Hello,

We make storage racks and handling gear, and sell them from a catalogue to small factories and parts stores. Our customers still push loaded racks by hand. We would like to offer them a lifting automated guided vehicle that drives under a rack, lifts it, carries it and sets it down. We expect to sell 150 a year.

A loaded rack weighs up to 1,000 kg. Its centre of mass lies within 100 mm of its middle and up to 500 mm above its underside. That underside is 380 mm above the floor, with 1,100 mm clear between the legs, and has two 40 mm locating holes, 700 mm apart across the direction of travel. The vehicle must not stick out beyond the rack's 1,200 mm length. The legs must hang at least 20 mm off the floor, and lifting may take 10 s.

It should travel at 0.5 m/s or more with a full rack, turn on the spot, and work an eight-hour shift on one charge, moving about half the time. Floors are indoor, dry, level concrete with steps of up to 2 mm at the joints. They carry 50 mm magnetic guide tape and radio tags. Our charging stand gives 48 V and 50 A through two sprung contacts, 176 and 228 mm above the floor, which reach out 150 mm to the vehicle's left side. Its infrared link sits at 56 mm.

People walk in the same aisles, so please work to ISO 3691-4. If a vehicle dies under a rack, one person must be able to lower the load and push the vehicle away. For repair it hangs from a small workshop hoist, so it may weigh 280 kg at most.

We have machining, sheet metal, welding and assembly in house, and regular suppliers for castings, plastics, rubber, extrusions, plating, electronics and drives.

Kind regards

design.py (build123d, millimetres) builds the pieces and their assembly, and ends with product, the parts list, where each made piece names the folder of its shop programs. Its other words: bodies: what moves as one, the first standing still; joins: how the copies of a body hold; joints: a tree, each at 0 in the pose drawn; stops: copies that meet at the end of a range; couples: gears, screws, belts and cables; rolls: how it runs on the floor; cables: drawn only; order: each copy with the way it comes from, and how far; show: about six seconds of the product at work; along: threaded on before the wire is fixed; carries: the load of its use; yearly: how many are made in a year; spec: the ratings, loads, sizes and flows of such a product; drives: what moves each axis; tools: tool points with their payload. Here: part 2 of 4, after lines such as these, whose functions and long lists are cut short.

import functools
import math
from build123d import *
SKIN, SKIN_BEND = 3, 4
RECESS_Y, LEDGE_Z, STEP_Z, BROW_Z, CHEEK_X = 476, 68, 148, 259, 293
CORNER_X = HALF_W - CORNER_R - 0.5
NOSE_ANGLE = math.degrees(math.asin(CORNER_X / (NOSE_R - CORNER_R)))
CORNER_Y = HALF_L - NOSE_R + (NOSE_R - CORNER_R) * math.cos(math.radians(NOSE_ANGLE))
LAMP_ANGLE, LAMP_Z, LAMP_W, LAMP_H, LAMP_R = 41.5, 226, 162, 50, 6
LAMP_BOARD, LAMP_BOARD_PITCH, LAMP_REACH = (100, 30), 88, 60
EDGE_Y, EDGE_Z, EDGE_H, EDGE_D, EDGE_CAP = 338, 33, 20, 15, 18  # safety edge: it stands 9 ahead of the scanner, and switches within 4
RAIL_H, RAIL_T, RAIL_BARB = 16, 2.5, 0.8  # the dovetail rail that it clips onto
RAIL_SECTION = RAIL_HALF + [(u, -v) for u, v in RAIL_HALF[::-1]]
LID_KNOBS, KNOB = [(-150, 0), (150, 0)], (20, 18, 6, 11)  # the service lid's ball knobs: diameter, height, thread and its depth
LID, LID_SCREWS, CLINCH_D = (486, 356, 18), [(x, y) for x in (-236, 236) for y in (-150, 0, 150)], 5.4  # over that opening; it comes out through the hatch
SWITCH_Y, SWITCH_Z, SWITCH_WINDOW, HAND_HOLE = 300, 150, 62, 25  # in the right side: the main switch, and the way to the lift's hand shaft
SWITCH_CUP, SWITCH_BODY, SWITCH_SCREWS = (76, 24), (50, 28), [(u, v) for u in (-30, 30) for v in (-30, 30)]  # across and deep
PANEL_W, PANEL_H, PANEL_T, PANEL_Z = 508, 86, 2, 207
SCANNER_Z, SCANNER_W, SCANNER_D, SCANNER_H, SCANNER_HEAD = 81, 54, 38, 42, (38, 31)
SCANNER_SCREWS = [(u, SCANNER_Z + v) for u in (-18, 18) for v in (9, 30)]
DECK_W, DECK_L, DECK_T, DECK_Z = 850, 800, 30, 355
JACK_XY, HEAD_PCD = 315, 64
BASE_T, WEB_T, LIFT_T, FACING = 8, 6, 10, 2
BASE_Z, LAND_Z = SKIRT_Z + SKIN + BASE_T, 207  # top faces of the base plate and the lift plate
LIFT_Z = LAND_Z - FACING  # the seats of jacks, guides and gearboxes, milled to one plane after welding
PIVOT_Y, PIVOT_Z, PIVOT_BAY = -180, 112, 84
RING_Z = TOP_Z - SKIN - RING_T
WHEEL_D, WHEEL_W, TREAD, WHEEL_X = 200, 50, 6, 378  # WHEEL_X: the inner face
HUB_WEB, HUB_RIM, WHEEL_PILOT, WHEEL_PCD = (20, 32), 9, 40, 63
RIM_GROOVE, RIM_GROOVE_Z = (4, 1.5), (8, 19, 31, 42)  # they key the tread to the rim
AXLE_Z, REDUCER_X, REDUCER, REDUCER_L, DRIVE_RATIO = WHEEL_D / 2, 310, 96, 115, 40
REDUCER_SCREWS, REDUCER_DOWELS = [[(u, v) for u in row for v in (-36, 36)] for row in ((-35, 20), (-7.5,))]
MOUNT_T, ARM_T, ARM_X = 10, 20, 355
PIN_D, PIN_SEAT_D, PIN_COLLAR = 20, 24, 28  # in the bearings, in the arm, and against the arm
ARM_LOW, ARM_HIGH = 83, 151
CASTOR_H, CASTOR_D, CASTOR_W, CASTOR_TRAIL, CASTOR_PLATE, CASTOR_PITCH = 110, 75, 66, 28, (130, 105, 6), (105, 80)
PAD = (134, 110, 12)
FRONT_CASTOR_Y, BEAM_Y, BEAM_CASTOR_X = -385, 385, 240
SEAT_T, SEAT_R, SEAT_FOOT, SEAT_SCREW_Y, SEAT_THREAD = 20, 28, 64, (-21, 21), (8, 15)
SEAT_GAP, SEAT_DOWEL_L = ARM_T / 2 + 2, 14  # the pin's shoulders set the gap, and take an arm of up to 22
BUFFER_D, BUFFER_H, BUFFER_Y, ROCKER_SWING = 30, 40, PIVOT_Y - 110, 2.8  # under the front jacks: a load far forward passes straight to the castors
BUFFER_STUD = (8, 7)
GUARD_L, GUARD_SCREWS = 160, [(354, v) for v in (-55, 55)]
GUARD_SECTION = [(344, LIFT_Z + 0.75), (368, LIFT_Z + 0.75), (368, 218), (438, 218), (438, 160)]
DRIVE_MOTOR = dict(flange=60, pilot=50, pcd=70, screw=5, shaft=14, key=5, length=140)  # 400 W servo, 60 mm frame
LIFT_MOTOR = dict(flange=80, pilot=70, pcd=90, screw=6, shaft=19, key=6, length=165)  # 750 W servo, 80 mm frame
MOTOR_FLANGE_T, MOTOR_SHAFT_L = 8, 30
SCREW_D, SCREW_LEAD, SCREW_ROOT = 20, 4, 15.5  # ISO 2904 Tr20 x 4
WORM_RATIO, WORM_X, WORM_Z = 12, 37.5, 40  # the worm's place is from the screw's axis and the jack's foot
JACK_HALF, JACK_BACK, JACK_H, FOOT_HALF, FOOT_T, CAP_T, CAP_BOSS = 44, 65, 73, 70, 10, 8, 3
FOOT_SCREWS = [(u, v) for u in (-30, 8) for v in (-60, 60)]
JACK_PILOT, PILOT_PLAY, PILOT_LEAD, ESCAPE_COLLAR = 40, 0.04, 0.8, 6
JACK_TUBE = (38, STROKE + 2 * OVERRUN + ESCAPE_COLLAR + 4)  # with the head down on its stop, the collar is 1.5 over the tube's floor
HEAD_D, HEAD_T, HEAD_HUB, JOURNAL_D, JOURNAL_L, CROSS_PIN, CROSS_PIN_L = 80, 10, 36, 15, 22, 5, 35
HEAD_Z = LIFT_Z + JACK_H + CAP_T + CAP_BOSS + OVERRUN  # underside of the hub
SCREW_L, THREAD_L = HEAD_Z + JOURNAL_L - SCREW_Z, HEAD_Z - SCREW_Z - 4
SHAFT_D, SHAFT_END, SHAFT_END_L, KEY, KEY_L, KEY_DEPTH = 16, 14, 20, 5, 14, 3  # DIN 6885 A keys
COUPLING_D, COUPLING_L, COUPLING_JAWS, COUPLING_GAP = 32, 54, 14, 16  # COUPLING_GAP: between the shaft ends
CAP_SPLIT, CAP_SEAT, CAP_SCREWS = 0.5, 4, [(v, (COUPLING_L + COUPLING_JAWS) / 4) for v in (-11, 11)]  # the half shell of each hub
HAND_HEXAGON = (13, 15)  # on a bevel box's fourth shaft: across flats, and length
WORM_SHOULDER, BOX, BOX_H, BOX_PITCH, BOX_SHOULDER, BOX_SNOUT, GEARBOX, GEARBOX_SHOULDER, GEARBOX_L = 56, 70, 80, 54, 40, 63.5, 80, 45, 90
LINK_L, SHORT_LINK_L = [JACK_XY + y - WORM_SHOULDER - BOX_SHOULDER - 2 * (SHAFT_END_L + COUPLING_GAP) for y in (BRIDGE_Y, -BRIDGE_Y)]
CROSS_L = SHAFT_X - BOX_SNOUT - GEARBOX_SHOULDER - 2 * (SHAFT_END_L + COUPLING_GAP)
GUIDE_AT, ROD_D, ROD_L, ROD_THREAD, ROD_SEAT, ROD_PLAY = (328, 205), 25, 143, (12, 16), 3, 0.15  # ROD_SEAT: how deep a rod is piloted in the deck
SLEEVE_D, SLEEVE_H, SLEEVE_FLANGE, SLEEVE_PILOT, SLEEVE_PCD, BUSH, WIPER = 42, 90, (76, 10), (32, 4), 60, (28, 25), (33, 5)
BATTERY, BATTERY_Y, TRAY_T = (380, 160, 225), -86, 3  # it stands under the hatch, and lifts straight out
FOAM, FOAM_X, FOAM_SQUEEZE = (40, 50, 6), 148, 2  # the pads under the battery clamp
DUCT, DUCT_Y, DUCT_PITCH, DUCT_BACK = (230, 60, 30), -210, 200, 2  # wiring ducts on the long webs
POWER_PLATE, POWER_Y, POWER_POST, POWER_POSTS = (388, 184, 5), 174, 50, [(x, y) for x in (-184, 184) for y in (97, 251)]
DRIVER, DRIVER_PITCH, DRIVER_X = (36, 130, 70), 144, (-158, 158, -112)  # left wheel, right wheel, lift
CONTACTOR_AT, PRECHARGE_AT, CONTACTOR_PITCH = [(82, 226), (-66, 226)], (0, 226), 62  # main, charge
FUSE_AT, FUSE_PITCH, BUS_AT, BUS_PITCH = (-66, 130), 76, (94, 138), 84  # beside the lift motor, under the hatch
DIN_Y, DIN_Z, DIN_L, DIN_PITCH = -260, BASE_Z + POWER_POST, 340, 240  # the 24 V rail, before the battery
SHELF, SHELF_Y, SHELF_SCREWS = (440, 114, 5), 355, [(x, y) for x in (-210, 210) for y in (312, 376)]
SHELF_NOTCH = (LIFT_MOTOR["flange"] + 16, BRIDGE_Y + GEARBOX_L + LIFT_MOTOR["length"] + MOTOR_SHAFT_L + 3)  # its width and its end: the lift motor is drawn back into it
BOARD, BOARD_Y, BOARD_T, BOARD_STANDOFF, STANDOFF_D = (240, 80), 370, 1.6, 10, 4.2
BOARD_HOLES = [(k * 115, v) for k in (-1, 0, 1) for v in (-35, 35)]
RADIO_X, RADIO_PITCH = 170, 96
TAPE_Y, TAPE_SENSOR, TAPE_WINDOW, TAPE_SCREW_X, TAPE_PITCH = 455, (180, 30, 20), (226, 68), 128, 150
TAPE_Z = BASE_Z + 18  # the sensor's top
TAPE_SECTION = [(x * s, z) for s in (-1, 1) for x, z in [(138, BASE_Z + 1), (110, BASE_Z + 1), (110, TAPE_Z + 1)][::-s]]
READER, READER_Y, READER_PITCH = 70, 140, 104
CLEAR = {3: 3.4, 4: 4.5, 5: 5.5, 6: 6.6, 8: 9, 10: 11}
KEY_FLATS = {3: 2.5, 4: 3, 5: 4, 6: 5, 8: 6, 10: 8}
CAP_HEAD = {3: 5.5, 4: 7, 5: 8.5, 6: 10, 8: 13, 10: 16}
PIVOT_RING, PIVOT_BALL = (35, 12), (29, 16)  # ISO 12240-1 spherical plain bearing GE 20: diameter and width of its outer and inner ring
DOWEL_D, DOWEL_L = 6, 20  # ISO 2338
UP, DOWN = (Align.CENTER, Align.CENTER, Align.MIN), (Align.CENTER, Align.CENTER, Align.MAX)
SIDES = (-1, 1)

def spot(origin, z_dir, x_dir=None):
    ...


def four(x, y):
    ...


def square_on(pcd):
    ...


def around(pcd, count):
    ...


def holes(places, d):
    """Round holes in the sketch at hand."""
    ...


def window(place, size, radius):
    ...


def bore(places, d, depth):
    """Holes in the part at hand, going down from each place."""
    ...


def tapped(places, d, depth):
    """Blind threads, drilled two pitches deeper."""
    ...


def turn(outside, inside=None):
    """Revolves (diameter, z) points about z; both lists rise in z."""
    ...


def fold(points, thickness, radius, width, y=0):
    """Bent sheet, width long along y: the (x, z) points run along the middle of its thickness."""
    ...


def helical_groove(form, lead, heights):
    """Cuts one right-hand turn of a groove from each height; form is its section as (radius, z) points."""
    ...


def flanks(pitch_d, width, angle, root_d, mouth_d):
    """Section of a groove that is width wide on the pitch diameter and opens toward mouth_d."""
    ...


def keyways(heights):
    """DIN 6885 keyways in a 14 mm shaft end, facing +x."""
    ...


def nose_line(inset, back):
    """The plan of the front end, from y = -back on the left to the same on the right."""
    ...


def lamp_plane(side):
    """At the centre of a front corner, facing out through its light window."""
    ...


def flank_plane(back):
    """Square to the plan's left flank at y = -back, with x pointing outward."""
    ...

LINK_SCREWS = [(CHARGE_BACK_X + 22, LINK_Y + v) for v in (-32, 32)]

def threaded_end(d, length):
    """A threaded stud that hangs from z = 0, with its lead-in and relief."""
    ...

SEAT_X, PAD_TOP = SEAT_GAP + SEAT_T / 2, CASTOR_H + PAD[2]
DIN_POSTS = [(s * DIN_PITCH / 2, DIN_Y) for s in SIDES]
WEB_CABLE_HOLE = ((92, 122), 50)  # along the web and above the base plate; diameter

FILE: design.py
def make_lamp_bracket():
    with BuildPart() as bracket:
        with BuildSketch() as flat:
            Rectangle(LAMP_BOARD[0] + 4, LAMP_BOARD[1] - 4)
            Rectangle(30, RING_Z - LAMP_Z, align=(Align.CENTER, Align.MIN))
            fillet([v for v in flat.vertices() if v.Y < LAMP_BOARD[1]], 4)
            holes([(s * LAMP_BOARD_PITCH / 2, 0) for s in SIDES], STANDOFF_D)
        extrude(amount=SKIN)
    return bracket.part


# ================================================================ running gear
MOUNT_Z = AXLE_Z + REDUCER / 2


def make_rocker_arm():
    """Drawn with x along the vehicle and y as height."""
    top, half, step = MOUNT_Z + MOUNT_T, REDUCER / 2, FRONT_CASTOR_Y + PAD[1] / 2
    with BuildPart() as arm:
        with BuildSketch() as flat:
            bends = [(-65, top + 26), (-140, ARM_HIGH), (step - 10, ARM_HIGH), (step + 15, ARM_LOW), (-140, ARM_LOW)]
            Polygon((-half, top), (half - 6, top), (half - 6, top + 14), *bends[:3], (FRONT_CASTOR_Y - 30, PAD_TOP + 12), (FRONT_CASTOR_Y - 30, PAD_TOP),
                    (step, PAD_TOP), (step, CASTOR_H - 12), *bends[3:], (-half - 12, MOUNT_Z), (-half, MOUNT_Z), align=None)
            fillet([flat.vertices().sort_by_distance(p)[0] for p in bends], 20)
            holes([(PIVOT_Y, PIVOT_Z)], PIN_SEAT_D)
        extrude(amount=ARM_T)
        chamfer(arm.faces().sort_by(Axis.Z)[-1].inner_wires()[0].edges(), 0.8)
    return arm.part


def make_castor_pad():
    with BuildPart() as pad:
        with BuildSketch():
            RectangleRounded(*PAD[:2], 8)
            holes(four(CASTOR_PITCH[0] / 2, CASTOR_PITCH[1] / 2), 10)
        extrude(amount=PAD[2])
    return pad.part


def make_drive_mount():
    width = ARM_X + ARM_T / 2 + 7 - REDUCER_X + REDUCER / 2
    with BuildPart() as mount:
        with BuildSketch():
            with Locations((width / 2 - REDUCER / 2, 0)):
                RectangleRounded(width, REDUCER, 5)
            holes(REDUCER_SCREWS, 10)
            holes(REDUCER_DOWELS, DOWEL_D)
        extrude(amount=MOUNT_T)
    return mount.part


SEAT_RISE, SEAT_LIP, SEAT_D = PIVOT_Z - BASE_Z, 30, PIVOT_RING[0] - 0.02  # N7
SEAT_DEPTH = (PIVOT_BALL[1] + PIVOT_RING[1]) / 2
SEAT_GROOVE = (DOWEL_D + 0.04, SEAT_DOWEL_L - BASE_T + 1)  # width and depth


def seat_outline(stock=0):
    """stock: what is left under the foot for milling."""
    half, sole = SEAT_FOOT / 2, -SEAT_RISE - stock
    with BuildSketch() as outline:
        Circle(SEAT_R)
        Polygon((-half, sole), (half, sole), (half, 20 - SEAT_RISE), (SEAT_R, -SEAT_R), (SEAT_R, 0), (-SEAT_R, 0), (-SEAT_R, -SEAT_R), (-half, 20 - SEAT_RISE), align=None)
    return outline.sketch


def make_pivot_seat():
    """The bearing goes in from z = 0, the side toward the arm. The groove in the sole runs on a dowel of the base plate:
    it sets the pivot square to the travel, lets the seat find its place along the pin, and lets the rocker slide out sideways."""
    sole = lambda u: spot((u, -SEAT_RISE, -SEAT_T / 2), (0, -1, 0), (1, 0, 0))
    with BuildPart() as seat:
        extrude(Pos(0, 0, -SEAT_T) * seat_outline(), amount=SEAT_T, dir=(0, 0, 1))
        bore([(0, 0, 0)], SEAT_LIP, SEAT_T)
        bore([(0, 0, 0)], SEAT_D, SEAT_DEPTH)
        chamfer(seat.faces().sort_by(Axis.Z)[-1].inner_wires()[0].edges(), 0.5)
        tapped([sole(u) for u in SEAT_SCREW_Y], *SEAT_THREAD)
        with Locations(sole(0)):
            Box(SEAT_GROOVE[0], SEAT_T, SEAT_GROOVE[1], align=DOWN, mode=Mode.SUBTRACT)
    return seat.part


PIN_HALF = SEAT_GAP + PIVOT_BALL[1] + 1
PIN_JOURNAL, PIN_PRESS = PIN_D + 0.01, PIN_SEAT_D + 0.04  # k5 in the bearings, and pressed into the arm up to the collar
PIN_PROFILE = [(PIN_JOURNAL - 2, -PIN_HALF), (PIN_JOURNAL, 1 - PIN_HALF), (PIN_JOURNAL, -SEAT_GAP), (PIN_PRESS, -SEAT_GAP), (PIN_PRESS, ARM_T / 2), (PIN_COLLAR, ARM_T / 2),
               (PIN_COLLAR, SEAT_GAP), (PIN_JOURNAL, SEAT_GAP), (PIN_JOURNAL, PIN_HALF - 1), (PIN_JOURNAL - 2, PIN_HALF)]


def make_pivot_pin():
    with BuildPart() as pin:
        turn(PIN_PROFILE)
    return pin.part


RIM_D = WHEEL_D - 2 * TREAD
DISH_D = RIM_D - 2 * HUB_RIM
GROOVE_D, RIM_GROOVES = RIM_D - 2 * RIM_GROOVE[1], [(z - RIM_GROOVE[0] / 2, z + RIM_GROOVE[0] / 2) for z in RIM_GROOVE_Z]
HUB_OUTSIDE = [(RIM_D, 0), *[point for low, high in RIM_GROOVES for point in ((RIM_D, low), (GROOVE_D, low), (GROOVE_D, high), (RIM_D, high))], (RIM_D, WHEEL_W)]
HUB_INSIDE = [(DISH_D + 2, 0), (DISH_D, 1), (DISH_D, HUB_WEB[0] - 3), (DISH_D - 6, HUB_WEB[0]), (WHEEL_PILOT + 2, HUB_WEB[0]), (WHEEL_PILOT, HUB_WEB[0] + 1),
              (WHEEL_PILOT, HUB_WEB[1]), (DISH_D - 6, HUB_WEB[1]), (DISH_D, HUB_WEB[1] + 3), (DISH_D, WHEEL_W - 1), (DISH_D + 2, WHEEL_W)]
TREAD_OUTSIDE = [(WHEEL_D - 4, 0), (WHEEL_D - 1, 1.5), (WHEEL_D, WHEEL_W / 2), (WHEEL_D - 1, WHEEL_W - 1.5), (WHEEL_D - 4, WHEEL_W)]


def make_wheel_hub():
    with BuildPart() as hub:
        turn(HUB_OUTSIDE, HUB_INSIDE)
        bore([(x, y, HUB_WEB[1]) for x, y in around(WHEEL_PCD, 6)], CLEAR[8], HUB_WEB[1] - HUB_WEB[0])
    return hub.part


def make_tread():
    with BuildPart() as tread:
        turn(TREAD_OUTSIDE, HUB_OUTSIDE)
    return tread.part


def make_wheel_guard():
    with BuildPart() as guard:
        fold(GUARD_SECTION, 1.5, 1.5, GUARD_L)
        bore([(x, y, LIFT_Z + 1.5) for x, y in GUARD_SCREWS], CLEAR[5], 1.5)
    return guard.part


# ================================================================ lift
HEAD_H = DECK_Z - DECK_T - HEAD_Z
HEAD_OUTSIDE = [(HEAD_HUB - 1, 0), (HEAD_HUB, 0.5), (HEAD_HUB, HEAD_H - HEAD_T - 2), (HEAD_HUB + 4, HEAD_H - HEAD_T), (HEAD_D - 1, HEAD_H - HEAD_T), (HEAD_D, HEAD_H - HEAD_T + 0.5),
                (HEAD_D, HEAD_H - 0.5), (HEAD_D - 1, HEAD_H)]
HEAD_INSIDE = [(JOURNAL_D + 1, 0), (JOURNAL_D, 0.5), (JOURNAL_D, JOURNAL_L), (10, JOURNAL_L), (10, HEAD_H)]


def make_jack_head():
    with BuildPart() as head:
        turn(HEAD_OUTSIDE, HEAD_INSIDE)
        bore([(x, y, HEAD_H) for x, y in around(HEAD_PCD, 4)], 8, HEAD_T)
        bore([spot((HEAD_HUB / 2, 0, JOURNAL_L / 2), (1, 0, 0))], CROSS_PIN, HEAD_HUB)
    return head.part


def shaft_profile(length):
    end = [(SHAFT_END - 1.6, 0), (SHAFT_END, 0.8), (SHAFT_END, SHAFT_END_L), (SHAFT_D, SHAFT_END_L)]
    return end + [(d, length - z) for d, z in end[::-1]]


def shaft_keys(length):
    return [SHAFT_END_L / 2, length - SHAFT_END_L / 2]


def keyed_shaft(length):
    with BuildPart() as shaft:
        turn(shaft_profile(length))
        keyways(shaft_keys(length))
    return shaft.part


def make_link_shaft():
    return keyed_shaft(LINK_L)


def make_short_link_shaft():
    return keyed_shaft(SHORT_LINK_L)


def make_cross_shaft():
    return keyed_shaft(CROSS_L)


ROD_PROFILE = threaded_end(*ROD_THREAD) + [(ROD_D, 0), (ROD_D, ROD_L - 2), (ROD_D - 2, ROD_L)]
TOMMY_HOLE = (6, 15)  # diameter, and its place below the shoulder


def make_guide_rod():
    with BuildPart() as rod:
        turn(ROD_PROFILE)
        bore([spot((ROD_D / 2, 0, TOMMY_HOLE[1]), (1, 0, 0))], TOMMY_HOLE[0], ROD_D)
    return rod.part


BUSH_Z = [SLEEVE_H - WIPER[1] - k * BUSH[1] for k in (2, 1)]
SLEEVE_SPIGOT = SLEEVE_PILOT[0] - PILOT_PLAY
SLEEVE_OUTSIDE = [(SLEEVE_SPIGOT - 1.6, -SLEEVE_PILOT[1]), (SLEEVE_SPIGOT, 0.8 - SLEEVE_PILOT[1]), (SLEEVE_SPIGOT, 0), (SLEEVE_FLANGE[0], 0), (SLEEVE_FLANGE[0], SLEEVE_FLANGE[1] - 0.5),
                  (SLEEVE_FLANGE[0] - 1, SLEEVE_FLANGE[1]), (SLEEVE_D + 4, SLEEVE_FLANGE[1]), (SLEEVE_D, SLEEVE_FLANGE[1] + 2), (SLEEVE_D, SLEEVE_H - 1), (SLEEVE_D - 2, SLEEVE_H)]
SLEEVE_INSIDE = [(ROD_D + 1, -SLEEVE_PILOT[1]), (ROD_D + 1, BUSH_Z[0]), (BUSH[0], BUSH_Z[0]), (BUSH[0], SLEEVE_H - WIPER[1] - 0.8), (BUSH[0] + 0.8, SLEEVE_H - WIPER[1]),
                 (WIPER[0], SLEEVE_H - WIPER[1]), (WIPER[0], SLEEVE_H - 0.5), (WIPER[0] + 1, SLEEVE_H)]


def make_guide_sleeve():
    with BuildPart() as sleeve:
        turn(SLEEVE_OUTSIDE, SLEEVE_INSIDE)
        bore([(x, y, SLEEVE_FLANGE[1]) for x, y in around(SLEEVE_PCD, 4)], CLEAR[6], SLEEVE_FLANGE[1])
    return sleeve.part


# ================================================================ electrics
def pair(place, pitch):
    """Two screws along y."""
    return [(place[0], place[1] + s * pitch / 2) for s in SIDES]


DEVICE_SCREWS = ([p for x in DRIVER_X for p in pair((x, POWER_Y), DRIVER_PITCH)] + [p for at in (*CONTACTOR_AT, PRECHARGE_AT) for p in pair(at, CONTACTOR_PITCH)]
                 + pair(FUSE_AT, FUSE_PITCH) + pair(BUS_AT, BUS_PITCH))
BOARD_SCREWS = [(u, BOARD_Y + v) for u, v in BOARD_HOLES]
RADIO_SCREWS = pair((RADIO_X, SHELF_Y), RADIO_PITCH)


def make_power_plate():
    with BuildPart() as plate:
        with BuildSketch():
            with Locations((0, POWER_Y)):
                RectangleRounded(*POWER_PLATE[:2], 6)
            holes(POWER_POSTS, CLEAR[6])
            holes(DEVICE_SCREWS, 4)
        extrude(amount=POWER_PLATE[2])
    return plate.part


def make_control_shelf():
    with BuildPart() as shelf:
        with BuildSketch():
            with Locations((0, SHELF_Y)):
                RectangleRounded(*SHELF[:2], 6)
            window((0, SHELF_NOTCH[1] - 50), (SHELF_NOTCH[0], 100), 6)
            holes(SHELF_SCREWS, CLEAR[5])
            holes(BOARD_SCREWS, STANDOFF_D)
            holes(RADIO_SCREWS, 4)
        extrude(amount=SHELF[2])
    return shelf.part


def make_tape_sensor_bracket():
    with BuildPart() as bracket:
        fold(TAPE_SECTION, 2, 2, TAPE_SENSOR[1])
        bore([(s * TAPE_SCREW_X, 0, BASE_Z + 2) for s in SIDES] + [(s * TAPE_PITCH / 2, 0, TAPE_Z + 2) for s in SIDES], CLEAR[4], 2)
    return bracket.part


def make_controller_board():
    with BuildPart() as board:
        with BuildSketch():
            Rectangle(*BOARD)
            holes(BOARD_HOLES, 3.2)
        extrude(amount=BOARD_T)
    return board.part


def make_lamp_board():
    with BuildPart() as board:
        with BuildSketch():
            Rectangle(*LAMP_BOARD)
            holes([(s * LAMP_BOARD_PITCH / 2, 0) for s in SIDES], 3.2)
        extrude(amount=BOARD_T)
    return board.part


# ================================================================ bought parts
def socket(z, flats, depth):
    with BuildSketch() as hexagon:
        RegularPolygon(flats / 2, 6, major_radius=False)
    extrude(Pos(0, 0, z) * hexagon.sketch, amount=depth, dir=(0, 0, -1), mode=Mode.SUBTRACT)


def shank(d, length):
    tip = min(0.12 * d, 0.6)
    return [(d - 2 * tip, -length), (d, tip - length)]


@functools.cache
def make_cap_screw(d, length):
    """ISO 4762"""
    with BuildPart() as screw:
        turn(shank(d, length) + [(d, 0), (CAP_HEAD[d], 0), (CAP_HEAD[d], 0.9 * d), (CAP_HEAD[d] - 0.18 * d, d)])
        socket(d, KEY_FLATS[d], 0.55 * d)
    return screw.part


@functools.cache
def make_button_screw(d, length):
    """ISO 7380"""
    head, high = {3: 5.7, 4: 7.6, 6: 10.5, 8: 14}[d], 0.55 * d
    with BuildPart() as screw:
        with BuildSketch(Plane.XZ):
            with BuildLine():
                rim = Polyline((0.3 * head - 0.1 * d, high), (0, high), (0, -length), *[(w / 2, z) for w, z in shank(d, length)], (d / 2, 0), (head / 2, 0), (head / 2, 0.15 * high))
                RadiusArc(rim @ 1, rim @ 0, -0.55 * head)
            make_face()
        revolve(axis=Axis.Z)
        socket(high, {3: 2, 4: 2.5, 6: 4, 8: 5}[d], 0.6 * high)
    return screw.part


@functools.cache
def make_flat_screw(d, length):
    """ISO 10642"""
    with BuildPart() as screw:
        turn(shank(d, length) + [(d, -0.62 * d), (2.24 * d, 0)])
        socket(0, KEY_FLATS[d - 1], 0.44 * d)
    return screw.part


@functools.cache
def make_hex_nut(d, flats, height):
    with BuildPart() as nut:
        with BuildSketch():
            RegularPolygon(flats / 2, 6, major_radius=False)
            holes([(0, 0)], d)
        extrude(amount=height)
    return nut.part


@functools.cache
def make_ring(inside, outside, height, lead_in=0):
    """Washers, bushes, wipers, legend discs and clinch standoffs."""
    with BuildPart() as ring:
        turn([(outside, 0), (outside, height)], [(inside, 0), (inside, height)])
        if lead_in:
            chamfer(ring.edges().filter_by(GeomType.CIRCLE).group_by(SortBy.RADIUS)[-1], lead_in)
    return ring.part


def make_hexagon_screw(d, length):
    """ISO 4017"""
    with BuildPart() as screw:
        turn(shank(d, length) + [(d, 0)])
        with BuildSketch():
            RegularPolygon(CAP_HEAD[d] / 2, 6, major_radius=False)
        extrude(amount=0.7 * d)
    return screw.part


def make_ball_knob():
    """DIN 319 C; its flat is z = 0."""
    d, high, size, depth = KNOB
    with BuildPart() as knob:
        with Locations((0, 0, high - d / 2)):
            Sphere(d / 2)
        Cylinder(d, d, align=DOWN, mode=Mode.SUBTRACT)
        Cylinder(size / 2, depth + 1, align=UP, mode=Mode.SUBTRACT)
    return knob.part

def make_hole_plug():
    """Its head seats on z = 0, and six fingers catch behind the panel."""
    with BuildPart() as plug:
        turn([(HAND_HOLE - 1.1, -9.5), (HAND_HOLE + 0.9, -SKIN - 0.8), (HAND_HOLE - 0.1, -SKIN), (HAND_HOLE - 0.1, 0), (HAND_HOLE + 5, 0), (HAND_HOLE + 5, 1.2), (HAND_HOLE, 1.5)])
        bore([(0, 0, 0)], HAND_HOLE - 2.6, 9.5)
        with Locations((0, 0, -0.8)), PolarLocations(HAND_HOLE / 2, 6):
            Box(6, 2.3, 9, align=DOWN, mode=Mode.SUBTRACT)
    return plug.part


def make_clinch_nut():
    with BuildPart() as nut:
        turn([(CLINCH_D, -0.9), (CLINCH_D, 0), (7.9, 0), (7.9, 2)], [(4, -0.9), (4, 2)])
    return nut.part


@functools.cache
def make_dowel(length):
    with BuildPart() as dowel:
        Cylinder(DOWEL_D / 2, length, align=UP)
        chamfer(dowel.edges().filter_by(GeomType.CIRCLE), 0.6)
    return dowel.part


def make_bearing_inner():
    with BuildPart() as ring:
        Sphere(PIVOT_BALL[0] / 2)
        Cylinder(*PIVOT_BALL, mode=Mode.INTERSECT)
        Cylinder(PIN_D / 2, PIVOT_BALL[1], mode=Mode.SUBTRACT)
    return ring.part


def make_bearing_outer():
    with BuildPart() as ring:
        Cylinder(PIVOT_RING[0] / 2, PIVOT_RING[1])
        chamfer(ring.edges().filter_by(GeomType.CIRCLE), 0.5)
        Sphere(PIVOT_BALL[0] / 2 + 0.03, mode=Mode.SUBTRACT)
    return ring.part


WORM_D, WORM_JOURNAL, GEAR_W, NUT_D, JACK_INNER, END_COVER = 24, 15, 16, 30, 31, (54, 9)  # JACK_INNER: from the mesh to the thrust faces of wheel and worm
GEAR_D, JACK_TOP, WORM_TAIL = 2 * WORM_X - WORM_D - 0.8, JACK_H + CAP_T + CAP_BOSS, JACK_HALF + END_COVER[1]


def make_jack_housing():
    """The screw's axis is z, and the worm runs along y on the +x side. Below the foot are the pilot and the screw's closed tube."""
    length, middle, (tube, drop), pilot = JACK_HALF + JACK_BACK, (JACK_BACK - JACK_HALF) / 2, JACK_TUBE, JACK_PILOT - PILOT_PLAY
    with BuildPart() as housing:
        with BuildSketch():
            with Locations((middle, 0)):
                RectangleRounded(length, 2 * FOOT_HALF, 4)
            holes(FOOT_SCREWS, CLEAR[8])
        extrude(amount=FOOT_T)
        with Locations((middle, 0)):
            Box(length, 2 * JACK_HALF, JACK_H, align=UP)
        turn([(tube - 4, -drop), (tube, 2 - drop), (tube, -7), (pilot, -6), (pilot, JACK_H), (2 * JACK_HALF - 2, JACK_H), (2 * JACK_HALF - 2, JACK_H + CAP_T), (40, JACK_H + CAP_T), (40, JACK_TOP)])
        with Locations((-32, 0, JACK_H + CAP_T)):  # the grease nipple, reached through the top cover while the deck is up
            Cylinder(4, 5, align=UP)
            Cylinder(3.2, 12, align=UP)
        with Locations(spot((WORM_X, 0, WORM_Z), (0, 1, 0))):
            Cylinder(END_COVER[0] / 2, 2 * WORM_TAIL)
            Cylinder(WORM_JOURNAL / 2 + 0.05, 2 * WORM_TAIL, mode=Mode.SUBTRACT)
            Cylinder(WORM_D / 2 + 0.7, 2 * JACK_INNER + 0.1, mode=Mode.SUBTRACT)
        with Locations((0, 0, WORM_Z)):
            Cylinder(NUT_D / 2 + 0.05, 2 * JACK_INNER + 0.1, mode=Mode.SUBTRACT)
            Cylinder(GEAR_D / 2 + 0.7, GEAR_W + 2, mode=Mode.SUBTRACT)
        bore([(0, 0, JACK_TOP)], SCREW_D + 0.2, JACK_TOP)
        bore([(0, 0, 0)], tube - 3, drop - 2.5)
    return housing.part


def make_worm():
    with BuildPart() as worm:
        turn([(WORM_JOURNAL, -WORM_TAIL), (WORM_JOURNAL, -JACK_INNER), (WORM_D, -JACK_INNER), (WORM_D, JACK_INNER), (WORM_JOURNAL, JACK_INNER), (WORM_JOURNAL, WORM_SHOULDER)])
        keyed_end(WORM_SHOULDER, (0, 0, 1), (1, 0, 0))
    return worm.part


def make_worm_wheel():
    """Its bore is the nut of the lift screw."""
    with BuildPart() as wheel:
        Cylinder(NUT_D / 2, 2 * JACK_INNER)
        Cylinder(GEAR_D / 2, GEAR_W)
        Cylinder(SCREW_D / 2 + 0.05, 2 * JACK_INNER, mode=Mode.SUBTRACT)
    return wheel.part


def make_lift_screw():
    """The collar under the thread is its escape guard."""
    journal = JOURNAL_D - 0.03
    with BuildPart() as screw:
        turn([(SCREW_ROOT - 0.5, 0), (SCREW_D, 2.5), (SCREW_D, THREAD_L - 2.5), (journal, THREAD_L), (journal, SCREW_L - 0.8), (JOURNAL_D - 1.6, SCREW_L)])
        bore([spot((SCREW_D / 2, 0, SCREW_L - JOURNAL_L / 2), (1, 0, 0))], CROSS_PIN, SCREW_D)
        helical_groove(flanks(SCREW_D - SCREW_LEAD / 2, SCREW_LEAD / 2 + 0.15, 15, SCREW_ROOT, SCREW_D + 0.6), SCREW_LEAD, range(-SCREW_LEAD, THREAD_L + 1, SCREW_LEAD))
        add(Cylinder(JACK_TUBE[0] / 2 - 3, ESCAPE_COLLAR, align=DOWN, mode=Mode.PRIVATE), clean=False)
    return screw.part


def make_cross_pin():
    """ISO 8752, as it sits in its hole; it is 5.5 across when free."""
    with BuildPart() as pin:
        turn([(CROSS_PIN - 0.6, 0), (CROSS_PIN, 1), (CROSS_PIN, CROSS_PIN_L - 1), (CROSS_PIN - 0.6, CROSS_PIN_L)], [(CROSS_PIN - 2, 0), (CROSS_PIN - 2, CROSS_PIN_L)])
        Box(CROSS_PIN, 0.4, CROSS_PIN_L, align=(Align.MIN, Align.CENTER, Align.MIN), mode=Mode.SUBTRACT)
    return pin.part


def key_on(plane, d, width, length):
    """A parallel key in a shaft of diameter d along the plane's x, standing out along its z."""
    with BuildSketch() as outline:
        SlotOverall(length, width)
    extrude(plane.offset(d / 2 - 0.6 * width) * outline.sketch, amount=width, dir=plane.z_dir)


def make_key():
    with BuildPart() as key:
        key_on(Plane(origin=(0, 0, 0), x_dir=(0, 0, 1), z_dir=(1, 0, 0)), SHAFT_END, KEY, KEY_L)
    return key.part


def coupling_blank():
    """About its middle, along z; hubs, jaws and spider are drawn as one"""
    end, jaws = COUPLING_L / 2, COUPLING_JAWS / 2
    half = [(COUPLING_D - 1, -end), (COUPLING_D, 0.5 - end), (COUPLING_D, 1 - jaws), (COUPLING_D - 2, 1 - jaws)]
    inside = [(SHAFT_END + 0.8, -end), (SHAFT_END, 0.4 - end), (SHAFT_END, -jaws), (10, -jaws)]
    with BuildPart() as blank:
        turn(*[points + [(d, -z) for d, z in points[::-1]] for points in (half, inside)])
    return blank.part


def make_coupling():
    """Both hubs are open toward +x, so that it comes off its shafts sideways."""
    with BuildPart() as coupling:
        add(coupling_blank())
        with Locations(*[(-CAP_SPLIT / 2, 0, s * (COUPLING_JAWS + COUPLING_L) / 2) for s in SIDES]):
            Box(COUPLING_D, 2 * COUPLING_D, COUPLING_L, align=(Align.MIN, Align.CENTER, Align.CENTER), mode=Mode.SUBTRACT)
        bore([spot((0, v, s * z), (1, 0, 0)) for s in SIDES for v, z in CAP_SCREWS], 4, COUPLING_D)
    return coupling.part


def make_coupling_cap():
    """The half shell of the hub at +z, with its keyway."""
    with BuildPart() as shell:
        add(coupling_blank())
        with Locations((CAP_SPLIT / 2, 0, COUPLING_JAWS / 2 + CAP_SPLIT)):
            Box(COUPLING_D, 2 * COUPLING_D, COUPLING_L, align=(Align.MIN, Align.CENTER, Align.MIN), mode=Mode.INTERSECT)
        Box(SHAFT_END / 2 + 2.3, KEY, COUPLING_L, align=(Align.MIN, Align.CENTER, Align.MIN), mode=Mode.SUBTRACT)
        for d, depth in ((CLEAR[4], 0), (CAP_HEAD[4] + 0.4, CAP_SEAT)):
            bore([spot((COUPLING_D + depth, v, z), (1, 0, 0)) for v, z in CAP_SCREWS], d, COUPLING_D)
    return shell.part


def make_servo_case(flange, pilot, pcd, screw, shaft, key, length):
    """Flange at z = 0, shaft toward +z, plugs on +y; the brake and the encoder are at the back."""
    with BuildPart() as case:
        with BuildSketch():
            RectangleRounded(flange, flange, 4)
            holes(square_on(pcd), CLEAR[screw])
        extrude(amount=-MOTOR_FLANGE_T)
        with BuildSketch():
            RectangleRounded(flange, flange, 4)
            with Locations(*four(flange / 2, flange / 2)):
                RectangleRounded(flange - pcd * math.sqrt(0.5) + 2 * screw + 3, flange - pcd * math.sqrt(0.5) + 2 * screw + 3, screw, mode=Mode.SUBTRACT)
        extrude(amount=18 - length)
        with Locations((0, 0, 18 - length)):
            Cylinder(flange / 2 - 2, 18, align=DOWN)
        Cylinder(pilot / 2, 3, align=UP)
        with Locations((-10, flange / 2 + 5, 60 - length), (10, flange / 2 + 5, 30 - length)):
            Box(16, 16, 22)
        bore([(0, 0, 3)], shaft + 0.1, length - 10)
        bore([(0, 0, -12)], flange / 2 + 1, length - 70)
    return case.part


def make_servo_rotor(flange, pilot, pcd, screw, shaft, key, length):
    with BuildPart() as rotor:
        turn([(shaft, 14 - length), (shaft, 58.1 - length), (flange / 2, 58.1 - length), (flange / 2, -12.1), (shaft, -12.1), (shaft, MOTOR_SHAFT_L - 0.5), (shaft - 1, MOTOR_SHAFT_L)])
        key_on(Plane(origin=(0, 0, 18), x_dir=(0, 0, 1), z_dir=(1, 0, 0)), shaft, key, 20)
    return rotor.part


def make_input_sleeve(motor_shaft, key, length):
    """A gearbox's input, drawn on its motor's axis."""
    d = motor_shaft + 12
    with BuildPart() as sleeve:
        turn([(d, 5), (d, 40), (d + 8, 40), (d + 8, 46), (d, 46), (d, length)])
        bore([(0, 0, MOTOR_SHAFT_L + 1)], motor_shaft, MOTOR_SHAFT_L)
        Box(motor_shaft / 2 + 0.4 * key + 0.3, key, MOTOR_SHAFT_L + 1, align=(Align.MIN, Align.CENTER, Align.MIN), mode=Mode.SUBTRACT)
    return sleeve.part


def motor_seat(face, motor, depth):
    """Pilot, threads and the room for the input sleeve, under a gearbox's motor face."""
    bore([face], motor["pilot"], 4)
    bore([face], motor["shaft"] + 12.1, depth)
    bore([face * Pos(0, 0, -39.9)], motor["shaft"] + 20.5, 6.2)
    bore([face * Pos(u, v) for u, v in square_on(motor["pcd"])], motor["screw"], 12)


FLANGE_OUT = WHEEL_X + HUB_WEB[0] - REDUCER_X  # the reducer's output face


def make_reducer_case():
    """Output toward +x, motor toward +y."""
    with BuildPart() as case:
        Box(REDUCER, REDUCER, REDUCER)
        chamfer(case.edges().filter_by(Axis.X), 4)
        with Locations(spot((0, 0, 0), (1, 0, 0))):
            Cylinder(45, FLANGE_OUT - 13, align=UP)
        face = spot((0, REDUCER_L, 0), (0, 1, 0), (1, 0, 0))
        with Locations(face):
            Box(DRIVE_MOTOR["flange"] + 4, DRIVE_MOTOR["flange"] + 4, 18, align=DOWN)
        with Locations(face * Pos(0, 0, -18)):
            Cylinder(38, REDUCER_L - 18, align=DOWN)
        motor_seat(face, DRIVE_MOTOR, REDUCER_L)
        bore([spot((FLANGE_OUT, 0, 0), (1, 0, 0))], WHEEL_PILOT + 0.1, FLANGE_OUT + 30)
        bore([spot((-20, 0, 0), (1, 0, 0))], 50.5, 10.2)
        bore([(u, v, REDUCER / 2) for u, v in REDUCER_SCREWS], CLEAR[10], REDUCER)
        bore([spot((u, v, s * REDUCER / 2), (0, 0, s)) for s in SIDES for u, v in REDUCER_DOWELS], DOWEL_D, 12)
    return case.part


def make_reducer_output():
    """Along z; the wheel's face is a pilot of 40 with six M8 on 63."""
    with BuildPart() as output:
        turn([(50, -30.1), (50, -20.1), (WHEEL_PILOT, -20.1), (WHEEL_PILOT, FLANGE_OUT - 12.5), (80, FLANGE_OUT - 12.5), (80, FLANGE_OUT), (WHEEL_PILOT - 0.03, FLANGE_OUT),
              (WHEEL_PILOT - 0.03, FLANGE_OUT + 8), (WHEEL_PILOT - 2, FLANGE_OUT + 9)])
        bore([(x, y, FLANGE_OUT) for x, y in around(WHEEL_PCD, 6)], 8, 12.5)
    return output.part


def keyed_end(shoulder, way, key_way):
    """A 14 mm shaft end with its key, standing out from a shoulder."""
    with Locations(spot(Vector(way) * shoulder, way)):
        Cylinder(SHAFT_END / 2, SHAFT_END_L, align=UP)
    key_on(Plane(origin=Vector(way) * (shoulder + SHAFT_END_L / 2), x_dir=way, z_dir=key_way), SHAFT_END, KEY, KEY_L)


def make_bevel_case():
    """Input from +x, outputs along y, and the hand shaft toward -x."""
    with BuildPart() as case:
        with BuildSketch():
            RectangleRounded(BOX, BOX, 6)
            holes(four(BOX_PITCH / 2, BOX_PITCH / 2), CLEAR[6])
        extrude(amount=BOX_H / 2, both=True)
        with Locations(spot((0, 0, 0), (1, 0, 0))):
            Cylinder(21, BOX_SNOUT - 2, align=UP)
        Cylinder(21, 2 * BOX_SHOULDER - 4, rotation=(90, 0, 0))
        Cylinder(21, 2 * BOX_SHOULDER - 4, rotation=(0, 90, 0))
        Box(42.2, 42.2, 42.2, mode=Mode.SUBTRACT)
        Cylinder(8.55, 2 * BOX_SHOULDER, rotation=(90, 0, 0), mode=Mode.SUBTRACT)
        bore([spot((BOX_SNOUT, 0, 0), (1, 0, 0))], 17.1, 2 * BOX_SNOUT)
    return case.part


def mitre_gear(way):
    with Locations(spot(Vector(way) * 12, way)):
        Cone(11.7, 19.7, 8, align=UP)
        with Locations((0, 0, 8)):
            Cylinder(19.7, 1, align=UP)


def make_bevel_input():
    with BuildPart() as shaft:
        with Locations(spot((12, 0, 0), (1, 0, 0))):
            Cylinder(8.5, BOX_SNOUT - 12, align=UP)
        mitre_gear((1, 0, 0))
        keyed_end(BOX_SNOUT, (1, 0, 0), (0, 0, 1))
    return shaft.part


def make_bevel_hand_shaft():
    """A socket on its hexagon winds the lift: 3 turns a millimetre, and 2 N m with the rated load."""
    with BuildPart() as shaft:
        with Locations(spot((-12, 0, 0), (-1, 0, 0))):
            Cylinder(8.5, BOX_SHOULDER - 12, align=UP)
        mitre_gear((-1, 0, 0))
        with BuildSketch(Plane.YZ.offset(-BOX_SHOULDER)):
            RegularPolygon(HAND_HEXAGON[0] / 2, 6, major_radius=False)
        extrude(amount=-HAND_HEXAGON[1])
    return shaft.part


def make_bevel_output():
    with BuildPart() as shaft:
        Cylinder(8.5, 2 * BOX_SHOULDER, rotation=(90, 0, 0))
        mitre_gear((0, 1, 0))
        with Locations((0, -19, 0)):
            Cylinder(11, 4, rotation=(90, 0, 0))
        for s in SIDES:
            keyed_end(BOX_SHOULDER, (0, s, 0), (0, 0, 1))
    return shaft.part


def make_gearbox_case():
    """Motor toward +y, outputs along x."""
    with BuildPart() as case:
        with BuildSketch():
            RectangleRounded(GEARBOX, GEARBOX, 6)
            holes(four(BOX_PITCH / 2, BOX_PITCH / 2), CLEAR[6])
        extrude(amount=BOX_H / 2, both=True)
        Cylinder(24, 2 * GEARBOX_SHOULDER - 4, rotation=(0, 90, 0))
        face = spot((0, GEARBOX_L, 0), (0, 1, 0), (1, 0, 0))
        with Locations(face):
            Box(LIFT_MOTOR["flange"], LIFT_MOTOR["flange"], 20, align=DOWN)
            Cylinder(33, GEARBOX_L - GEARBOX / 2, align=DOWN)
        motor_seat(face, LIFT_MOTOR, GEARBOX_L)
        Cylinder(8.55, 2 * GEARBOX_SHOULDER, rotation=(0, 90, 0), mode=Mode.SUBTRACT)
        Cylinder(15, 44.2, rotation=(0, 90, 0), mode=Mode.SUBTRACT)
    return case.part


def make_gearbox_output():
    with BuildPart() as shaft:
        Cylinder(8.5, 2 * GEARBOX_SHOULDER, rotation=(0, 90, 0))
        Cylinder(14.5, 44, rotation=(0, 90, 0))
        for s in SIDES:
            keyed_end(GEARBOX_SHOULDER, (s, 0, 0), (0, 0, 1))
    return shaft.part


CASTOR_AXLE = CASTOR_D / 2 - CASTOR_H


def make_castor_plate():
    """The top face is z = 0."""
    with BuildPart() as plate:
        turn([(34, -30), (34, -26.1), (20, -26.1), (20, -16), (88, -16), (88, -1)])
        with BuildSketch():
            RectangleRounded(*CASTOR_PLATE[:2], 12)
            holes(four(CASTOR_PITCH[0] / 2, CASTOR_PITCH[1] / 2), CLEAR[10])
        extrude(amount=-CASTOR_PLATE[2])
    return plate.part


def make_castor_fork():
    with BuildPart() as fork:
        with BuildSketch(Plane.YZ):
            Polygon((-24, -20), (-24, -34), (CASTOR_TRAIL - 14, CASTOR_AXLE - 12), (CASTOR_TRAIL + 13, CASTOR_AXLE - 12), (CASTOR_TRAIL + 13, CASTOR_AXLE + 12), (24, -20), align=None)
        extrude(amount=CASTOR_W / 2 + 7, both=True)
        Box(CASTOR_W + 4, 200, 300, mode=Mode.SUBTRACT)
        turn([(100, -26), (100, -19), (94, -16.1)], [(20.1, -26), (20.1, -16.1)])
        with Locations((0, CASTOR_TRAIL, CASTOR_AXLE)):
            Cylinder(6, CASTOR_W + 14, rotation=(0, 90, 0))
    return fork.part


def make_castor_wheels():
    side, hub = CASTOR_W / 2, CASTOR_W / 2 + 1.8
    half = [(CASTOR_D - 24, -hub), (CASTOR_D - 22, -side), (CASTOR_D - 4, -side), (CASTOR_D, 2 - side), (CASTOR_D, -3), (CASTOR_D - 4, -1), (24, -1)]
    with BuildPart() as wheels:
        turn(half + [(d, -z) for d, z in half[::-1]], [(12.1, -hub), (12.1, hub)])
    return wheels.part


def make_buffer():
    with BuildPart() as buffer:
        turn(shank(*BUFFER_STUD) + [(BUFFER_STUD[0], 0), (BUFFER_D, 0), (BUFFER_D, BUFFER_H - 1), (BUFFER_D - 2, BUFFER_H)])
    return buffer.part


def make_grommet():
    """About the middle of the web that it lines."""
    hole, lip = WEB_CABLE_HOLE[1], WEB_T / 2 + 2.5
    half = [(hole + 3, -lip), (hole + 6, -WEB_T / 2), (hole, -WEB_T / 2)]
    with BuildPart() as grommet:
        turn(half + [(d, -z) for d, z in half[::-1]], [(hole - 5, -lip), (hole - 8, 0), (hole - 5, lip)])
    return grommet.part


def make_eye_bolt():
    """DIN 580 M8"""
    with BuildPart() as eye:
        turn(shank(8, 13) + [(8, 0), (20, 0), (20, 2.5), (14, 6)])
        with Locations((0, 0, 18.2)):
            Torus(14, 4, rotation=(0, 90, 0))
    return eye.part


def make_edge_trim(size, radius):
    """About the middle of the window that it lines."""
    grown = lambda by: (size[0] + 2 * by, size[1] + 2 * by, radius + by)
    with BuildPart() as trim:
        with BuildSketch():
            RectangleRounded(*grown(3))
            RectangleRounded(*grown(-2), mode=Mode.SUBTRACT)
        extrude(amount=WEB_T / 2 + 2, both=True)
        with BuildSketch():
            RectangleRounded(*grown(4))
            RectangleRounded(*grown(0), mode=Mode.SUBTRACT)
        extrude(amount=WEB_T / 2, both=True, mode=Mode.SUBTRACT)
    return trim.part


def duct_length(half):
    """A duct's section, from half of it as (y, z) points, run along x."""
    with BuildSketch() as section:
        Polygon(*half, *[(-y, z) for y, z in half[::-1]], align=None)
    extrude(Plane.YZ * section.sketch, amount=DUCT[0] / 2, both=True)


def make_duct():
    """Its back is z = 0; the lid hooks over the beads of its fingers."""
    side, top = DUCT[1] / 2 - 2, DUCT[2] - 1.5
    with BuildPart() as duct:
        duct_length([(side, 0), (side, top - 1.6), (side + 0.6, top - 1.6), (side + 0.6, top - 1), (side, top), (side - 1.5, top), (side - 1.5, DUCT_BACK)])
        with Locations((0, 0, 10)), GridLocations(20, 0, 11, 1):
            Box(6, DUCT[1], top, align=UP, mode=Mode.SUBTRACT)
        bore([(s * DUCT_PITCH / 2, 0, DUCT_BACK) for s in SIDES], CLEAR[4], DUCT_BACK)
    return duct.part


def make_duct_lid():
    side, top = DUCT[1] / 2, DUCT[2]
    with BuildPart() as lid:
        duct_length([(side, top), (side, top - 5), (side - 1, top - 5), (side - 1.95, top - 3.15), (side - 1.3, top - 3.15), (side - 1.3, top - 1.5)])
    return lid.part


def make_foam_pad():
    """As sold: the clamp squeezes it by a third."""
    with BuildPart() as pad:
        Box(*FOAM, align=DOWN)
    return pad.part


def make_post():
    with BuildPart() as post:
        with BuildSketch():
            RegularPolygon(5, 6, major_radius=False)
        extrude(amount=POWER_POST)
        turn(shank(6, 10) + [(6, 0)])
        bore([(0, 0, POWER_POST)], 6, 12)
    return post.part


BATTERY_SOCKETS, BATTERY_SOCKET_H = [(x, 40) for x in (-12, 12, 55)], 8  # plus, minus and data


def make_battery():
    with BuildPart() as battery:
        Box(*BATTERY, align=UP)
        fillet(battery.edges(), 5)
        with Locations(*[(x, y, BATTERY[2]) for x, y in BATTERY_SOCKETS]):
            Cylinder(10, BATTERY_SOCKET_H, align=UP)
        with Locations((-110, 45, BATTERY[2])):
            Box(56, 26, 6, align=UP)  # the breaker that isolates it
            Box(8, 14, 16, align=UP)
        with Locations(*[(s * 120, 0, BATTERY[2]) for s in SIDES]):
            Box(120, 16, 36, align=UP)  # handles
            Box(100, 16, 26, align=UP, mode=Mode.SUBTRACT)
    return battery.part


LUG_L, LUG_D, LUG_T, LOCK_WASHER = 24, 7.5, 2, (6.1, 11.8, 1.6)


def make_charge_lug():
    """Its cable leaves along +x."""
    with BuildPart() as lug:
        with BuildSketch():
            Circle(6)
            Polygon((0, -6), (6, -6), (15, -2), (15, 2), (6, 6), (0, 6), align=None)
            holes([(0, 0)], 6.4)
        extrude(amount=LUG_T)
        with Locations(spot((LUG_L, 0, LUG_D / 2 + 0.1), (1, 0, 0))):
            Cylinder(LUG_D / 2, 12, align=DOWN)
            Cylinder(LUG_D / 2 - 1, 9, align=DOWN, mode=Mode.SUBTRACT)
    return lug.part


def foot(size, pitch):
    """The flange of a device that two M4 screws hold."""
    with BuildSketch() as flange:
        RectangleRounded(size, pitch + 12, 3)
        holes(pair((0, 0), pitch), CLEAR[4])
    extrude(flange.sketch, amount=3)


DRIVER_PORTS = {name: 16 * k - 56 for k, name in enumerate(("supply", "motor", "encoder", "monitor", "logic", "torque_off", "bus_in", "bus_out"))}  # keyed sockets along its top
PORT_H = 10


def make_driver():
    with BuildPart() as driver:
        foot(DRIVER[0], DRIVER_PITCH)
        Box(*DRIVER, align=UP)
        with Locations(*[(DRIVER[0] / 2, 0, z) for z in range(12, DRIVER[2] - 5, 8)]):
            Box(12, DRIVER[1], 4, mode=Mode.SUBTRACT)  # fins
        with Locations(*[(0, y, DRIVER[2]) for y in DRIVER_PORTS.values()]):
            Box(16, 13, PORT_H, align=UP)
    return driver.part


CONTACTOR_H, STUD_PITCH = 48, 24


def make_contactor():
    with BuildPart() as contactor:
        foot(30, CONTACTOR_PITCH)
        Cylinder(23, CONTACTOR_H - 8, align=UP)
        with Locations(*[(s * STUD_PITCH / 2, 0, 0) for s in SIDES]):
            Cylinder(6, CONTACTOR_H, align=UP)
        with Locations((0, 16, 0)):
            Box(12, 8, CONTACTOR_H, align=UP)  # socket of the coil and the mirror contact
    return contactor.part


PRECHARGE_H, PRECHARGE_SOCKETS = 30, 28


def make_precharge_relay():
    with BuildPart() as relay:
        foot(36, CONTACTOR_PITCH)
        Box(36, CONTACTOR_PITCH - 12, PRECHARGE_H - 6, align=UP)
        with Locations(*pair((0, 0), PRECHARGE_SOCKETS)):
            Box(16, 12, PRECHARGE_H, align=UP)
    return relay.part


FUSE_H, FUSE_STUDS, BUS_H, BUS_GRID = 30, 44, 28, (24, 14)


def make_fuse_holder():
    with BuildPart() as holder:
        foot(30, FUSE_PITCH)
        Box(30, FUSE_PITCH - 12, FUSE_H - 6, align=UP)
        with Locations(*pair((0, 0), FUSE_STUDS)):
            Cylinder(8, FUSE_H, align=UP)
    return holder.part


SWITCH_FLOOR, SWITCH_STUDS, SWITCH_DEPTH = 5, 28, SWITCH_BODY[1] + 18


def make_main_switch():
    """Its cup stands on z = 0 and keeps the knob inside the vehicle's side; behind are the body and two covered studs."""
    across, deep = SWITCH_CUP
    with BuildPart() as switch:
        with BuildSketch():
            RectangleRounded(across, across, 6)
            holes(SWITCH_SCREWS, CLEAR[4])
        extrude(amount=deep)
        Cylinder(SWITCH_BODY[0] / 2, SWITCH_BODY[1], align=DOWN)
        with GridLocations(0, SWITCH_STUDS, 1, 2):
            Cylinder(8, SWITCH_DEPTH, align=DOWN)
        bore([(0, 0, deep)], SWITCH_WINDOW - 2, deep - SWITCH_FLOOR)
        bore([(u, v, deep) for u, v in SWITCH_SCREWS], 8, deep - SWITCH_FLOOR)
        bore([(0, 0, SWITCH_FLOOR)], 12, 15)
        bore([(0, 0, SWITCH_FLOOR - 12)], 18, 3)  # for the collar on the knob's stem
    return switch.part


def make_main_switch_knob():
    with BuildPart() as knob:
        turn([(18, SWITCH_FLOOR - 15), (18, SWITCH_FLOOR - 12), (12, SWITCH_FLOOR - 12), (12, SWITCH_FLOOR), (44, SWITCH_FLOOR), (44, SWITCH_FLOOR + 4)])
        with BuildSketch(Plane.XY.offset(SWITCH_FLOOR)):
            RectangleRounded(10, 42, 4)
        extrude(amount=SWITCH_CUP[1] - SWITCH_FLOOR + 2)
    return knob.part


def make_bus_block():
    with BuildPart() as block:
        foot(70, BUS_PITCH)
        Box(70, BUS_PITCH - 12, BUS_H - 5, align=UP)
        with GridLocations(*BUS_GRID, 3, 5):
            Cylinder(5.5, BUS_H, align=UP)
    return block.part


def make_din_rail():
    """EN 60715 top hat, 35 x 7.5, along x."""
    with BuildPart() as rail:
        with BuildSketch(Plane.YZ):
            half = [(13.5, 0), (13.5, 6.5), (17.5, 6.5), (17.5, 7.5), (12.5, 7.5), (12.5, 1)]
            Polygon(*half, *[(-y, z) for y, z in half[::-1]], align=None)
        extrude(amount=DIN_L / 2, both=True)
        bore([(x, 0, 1) for x, _ in DIN_POSTS], CLEAR[6], 1)
    return rail.part


def make_rail_module(width, length, height):
    """Standby battery, converter, safety modules and terminals: a case with two catches for the rail."""
    with BuildPart() as module:
        with Locations((0, 0, 7.5)):
            Box(width, length, height, align=UP)
        with Locations(*[(0, s * length / 2, height + 7.5) for s in SIDES]):
            Box(width, 0.36 * length, 20, mode=Mode.SUBTRACT)  # the terminals' steps
        with BuildSketch(Plane.YZ):
            for s in SIDES:
                Polygon(*[(s * y, z) for y, z in [(17.55, 7.5), (17.55, 6.45), (17, 6.45), (18.4, 3), (19, 3), (19, 7.5)][::s]], align=None)
        extrude(amount=width / 2, both=True)
    return module.part


def make_radio():
    with BuildPart() as radio:
        foot(60, RADIO_PITCH)
        Box(60, RADIO_PITCH - 14, 26, align=UP)
        with Locations((18, 28, 26)):
            Cylinder(4.5, 55, align=UP)  # aerial
    return radio.part


def make_tape_sensor():
    with BuildPart() as sensor:
        Box(*TAPE_SENSOR, align=DOWN)
        bore([(s * TAPE_PITCH / 2, 0, 0) for s in SIDES], 4, 9)
    return sensor.part


def make_tag_reader():
    with BuildPart() as reader:
        foot(24, READER_PITCH)
        with BuildSketch(Plane.XY.offset(-8)):
            RectangleRounded(READER, READER, 8)
        extrude(amount=28)
    return reader.part


def make_infrared_link():
    with BuildPart() as link:
        foot(14, LINK_SCREWS[1][1] - LINK_SCREWS[0][1])
        Box(30, 52, 32, align=UP)
    return link.part


def make_proximity_switch():
    with BuildPart() as switch:
        turn([(10.6, 0), (10.6, 2), (12, 2), (12, 44), (9, 44), (9, 50)])
    return switch.part


def make_scanner():
    """Its back is z = 0, and y is height."""
    d, high = SCANNER_HEAD
    with BuildPart() as scanner:
        with BuildSketch(Plane.XZ.offset(-SCANNER_Z)):
            with Locations((0, SCANNER_D / 2)):
                RectangleRounded(SCANNER_W, SCANNER_D, 4)
        extrude(amount=-SCANNER_H)
        fillet(scanner.faces().sort_by(Axis.Y)[-1].edges(), 2)
        with Locations(spot((0, SCANNER_Z + SCANNER_H, SCANNER_D / 2), (0, 1, 0))):
            Cylinder(d / 2 - 0.5, high, align=UP)
        fillet(scanner.faces().sort_by(Axis.Y)[-1].edges(), 3)
        with BuildSketch(Plane.XY.offset(SCANNER_D)):
            with Locations((0, SCANNER_Z + 20)):
                RectangleRounded(34, 18, 2)
            holes([(u, SCANNER_Z + 17) for u in (-9, -3, 3, 9)], 3.6)  # state lamps, in a shallow window
        extrude(amount=-0.6, mode=Mode.SUBTRACT)
        bore([spot((u, v, 0), (0, 0, -1)) for u, v in SCANNER_SCREWS], 4, 10)
    return scanner.part


def edge_section(grow):
    with BuildSketch() as section:
        with BuildLine():
            back = Polyline((EDGE_D - EDGE_H / 2, EDGE_H / 2 + grow), (0, EDGE_H / 2 + grow), (0, -EDGE_H / 2 - grow), (EDGE_D - EDGE_H / 2, -EDGE_H / 2 - grow))
            ThreePointArc(back @ 1, (EDGE_D + grow, 0), back @ 0)
        make_face()
        Polygon(*[(1.04 * u, 1.01 * v) for u, v in RAIL_SECTION], align=None, mode=Mode.SUBTRACT)
        with Locations((RAIL_T, 0)):
            Rectangle(5, 8.5, mode=Mode.SUBTRACT)  # over the heads of the rail's screws
    return section.sketch


def make_safety_edge():
    with BuildPart() as edge:
        start = flank_plane(EDGE_Y)
        sweep(start * edge_section(0), path=nose_line(0, EDGE_Y))
        cap = Solid.extrude((start * edge_section(1.2)).face(), start.z_dir * -EDGE_CAP)
        add([cap, cap.mirror(Plane.YZ)])
    return edge.part


# Controls: the face of the plate is z = 0, and y is up. The legends are 1 thick. Buttons and keys move as sold, but are drawn at rest
def make_button_head():
    with BuildPart() as head:
        turn([(22, -18), (22, 1), (26, 1), (26, 5), (29, 6), (29, 13), (27.5, 14)])
        bore([(0, 0, 14)], 22.4, 9)
    return head.part


def make_button_cap():
    with BuildPart() as cap:
        turn([(12, 5), (12, 9), (22.2, 9), (22.2, 13), (21, 13.6)])
    return cap.part


def make_stop_collar():
    with BuildPart() as collar:
        turn([(22, -18), (22, 1), (27, 1), (27, 6), (24, 8)])
        bore([(0, 0, 8)], 16.2, 12)
    return collar.part


def make_stop_mushroom():
    with BuildPart() as mushroom:
        turn([(16, 1), (16, 13), (27, 13), (30, 15), (30, 24)])
        fillet(mushroom.edges().group_by(Axis.Z)[-1], 5)
    return mushroom.part


def make_ring_nut():
    with BuildPart() as nut:
        with BuildSketch(Plane.XY.offset(-PANEL_T)):
            Circle(14.3)
            holes(around(29, 8), 2.4)
            holes([(0, 0)], 22)
        extrude(amount=-6)
    return nut.part


BLOCK_DEPTH = 46


def make_contact_block():
    with BuildPart() as block:
        with Locations((0, 0, -14)):
            Box(30, 34, 8, align=DOWN)
        bore([(0, 0, -14)], 22, 4)
        with Locations((-6, 0, -22), (6, 0, -22)):
            Box(10, 40, BLOCK_DEPTH - 22, align=DOWN)
    return block.part


LOCK_DEPTH = 32


def make_key_switch():
    with BuildPart() as switch:
        turn([(16, -LOCK_DEPTH), (16, -18), (19, -18), (19, 1), (25, 1), (25, 3.5), (21, 6), (14, 6), (14, 7.5), (13, 8)])
        with Locations((0, 0, 8)):
            Box(2.1, 7, 18, align=DOWN, mode=Mode.SUBTRACT)
    return switch.part


KEY_EYE, KEY_RING = (-5, 28), (15, 1.4)


def make_switch_key():
    """Its blade points to -z."""
    with BuildPart() as key:
        with BuildSketch(Plane.YZ) as bow:
            Polygon((-5, 13), (5, 13), (10, 19), (10, 33), (-10, 33), (-10, 19), align=None)
            fillet(bow.vertices(), 3)
            holes([KEY_EYE], 5)
        extrude(amount=2, both=True)
        with BuildSketch(Plane.YZ):
            Polygon((0, -6), (3.4, -2), (3.4, 14), (-3.4, 14), (-3.4, -3), align=None)
        extrude(amount=1, both=True)
    return key.part


def make_key_ring():
    with BuildPart() as ring:
        Torus(KEY_RING[0] / 2, KEY_RING[1] / 2)
    return ring.part


CARD, CARD_AT, CARD_LIP = (29, 10, 0.5), (0, 23, 1.2), 1.5  # a legend card's ends are sprung under the lips of its holder


def make_legend_holder(hole):
    with BuildPart() as holder:
        with BuildSketch():
            with Locations((0, 8.5)):
                RectangleRounded(33, 47, 4)
            holes([(0, 0)], hole)
        extrude(amount=1)
        with BuildSketch():
            with Locations((0, 23.5)):
                RectangleRounded(33, 17, 4)
        extrude(amount=2.5)
        with Locations(CARD_AT):
            Box(*CARD, align=UP, mode=Mode.SUBTRACT)
            Box(CARD[0] - 2 * CARD_LIP, CARD[1], 2, align=UP, mode=Mode.SUBTRACT)
    return holder.part


def make_legend_card():
    with BuildPart() as card:
        with Locations(CARD_AT):
            Box(*CARD, align=UP)
    return card.part


def make_call_button():
    with BuildPart() as button:
        turn([(16, -LOCK_DEPTH), (16, -16), (19, -16), (19, 0), (23, 0), (23, 1.2), (21, 2.2), (16, 2.2), (16, 1.4), (15, 1.4), (15, 2.5)])
    return button.part


def make_panel_socket():
    """With its dust cap on."""
    with BuildPart() as inlet:
        turn([(20, -LOCK_DEPTH), (20, -16), (22, -16), (22, 0), (29, 0), (29, 3), (25, 3), (25, 11), (23, 12)])
    return inlet.part


def make_sounder():
    with BuildPart() as sounder:
        turn([(20, -BLOCK_DEPTH), (20, -16), (22, -16), (22, 0), (29, 0), (29, 9), (27, 10)])
        bore([(x, y, 10) for x, y in around(12, 6)], 3, 4)
    return sounder.part


# ================================================================ places
X, Y, Z = Vector(1, 0, 0), Vector(0, 1, 0), Vector(0, 0, 1)
ENDS = [Rot(0, 0, 0), Rot(0, 0, 180)]  # the panel's end, and the far end
SIDE_NAMES = ["left", "right"]


def upright(places, z):
    return [Pos(x, y, z) for x, y in places]


def hanging(places, z):
    return [spot((x, y, z), -Z, X) for x, y in places]


def along(x, z=0, thickness=WEB_T):
    """A flat piece that stands along the vehicle, centred on x."""
    return spot((x - thickness / 2, 0, z), X, Y)


def across(y, z=0, thickness=WEB_T):
    return spot((0, y + thickness / 2, z), -Y, X)


PANELS = [end * spot((0, -RECESS_Y, PANEL_Z), -Y, X) for end in ENDS]
FACES = [panel * Pos(0, 0, PANEL_T) for panel in PANELS]
WALLS = [end * spot((0, -RECESS_Y, 0), -Y, X) for end in ENDS]

LAMPS = [end * Location(lamp_plane(s)) for end in ENDS for s in SIDES]
LENSES = [end * spot((s * CORNER_X, -CORNER_Y, LAMP_Z), s * Z, (s * math.sin(math.radians(NOSE_ANGLE)), -math.cos(math.radians(NOSE_ANGLE)), 0)) for end in ENDS for s in SIDES]
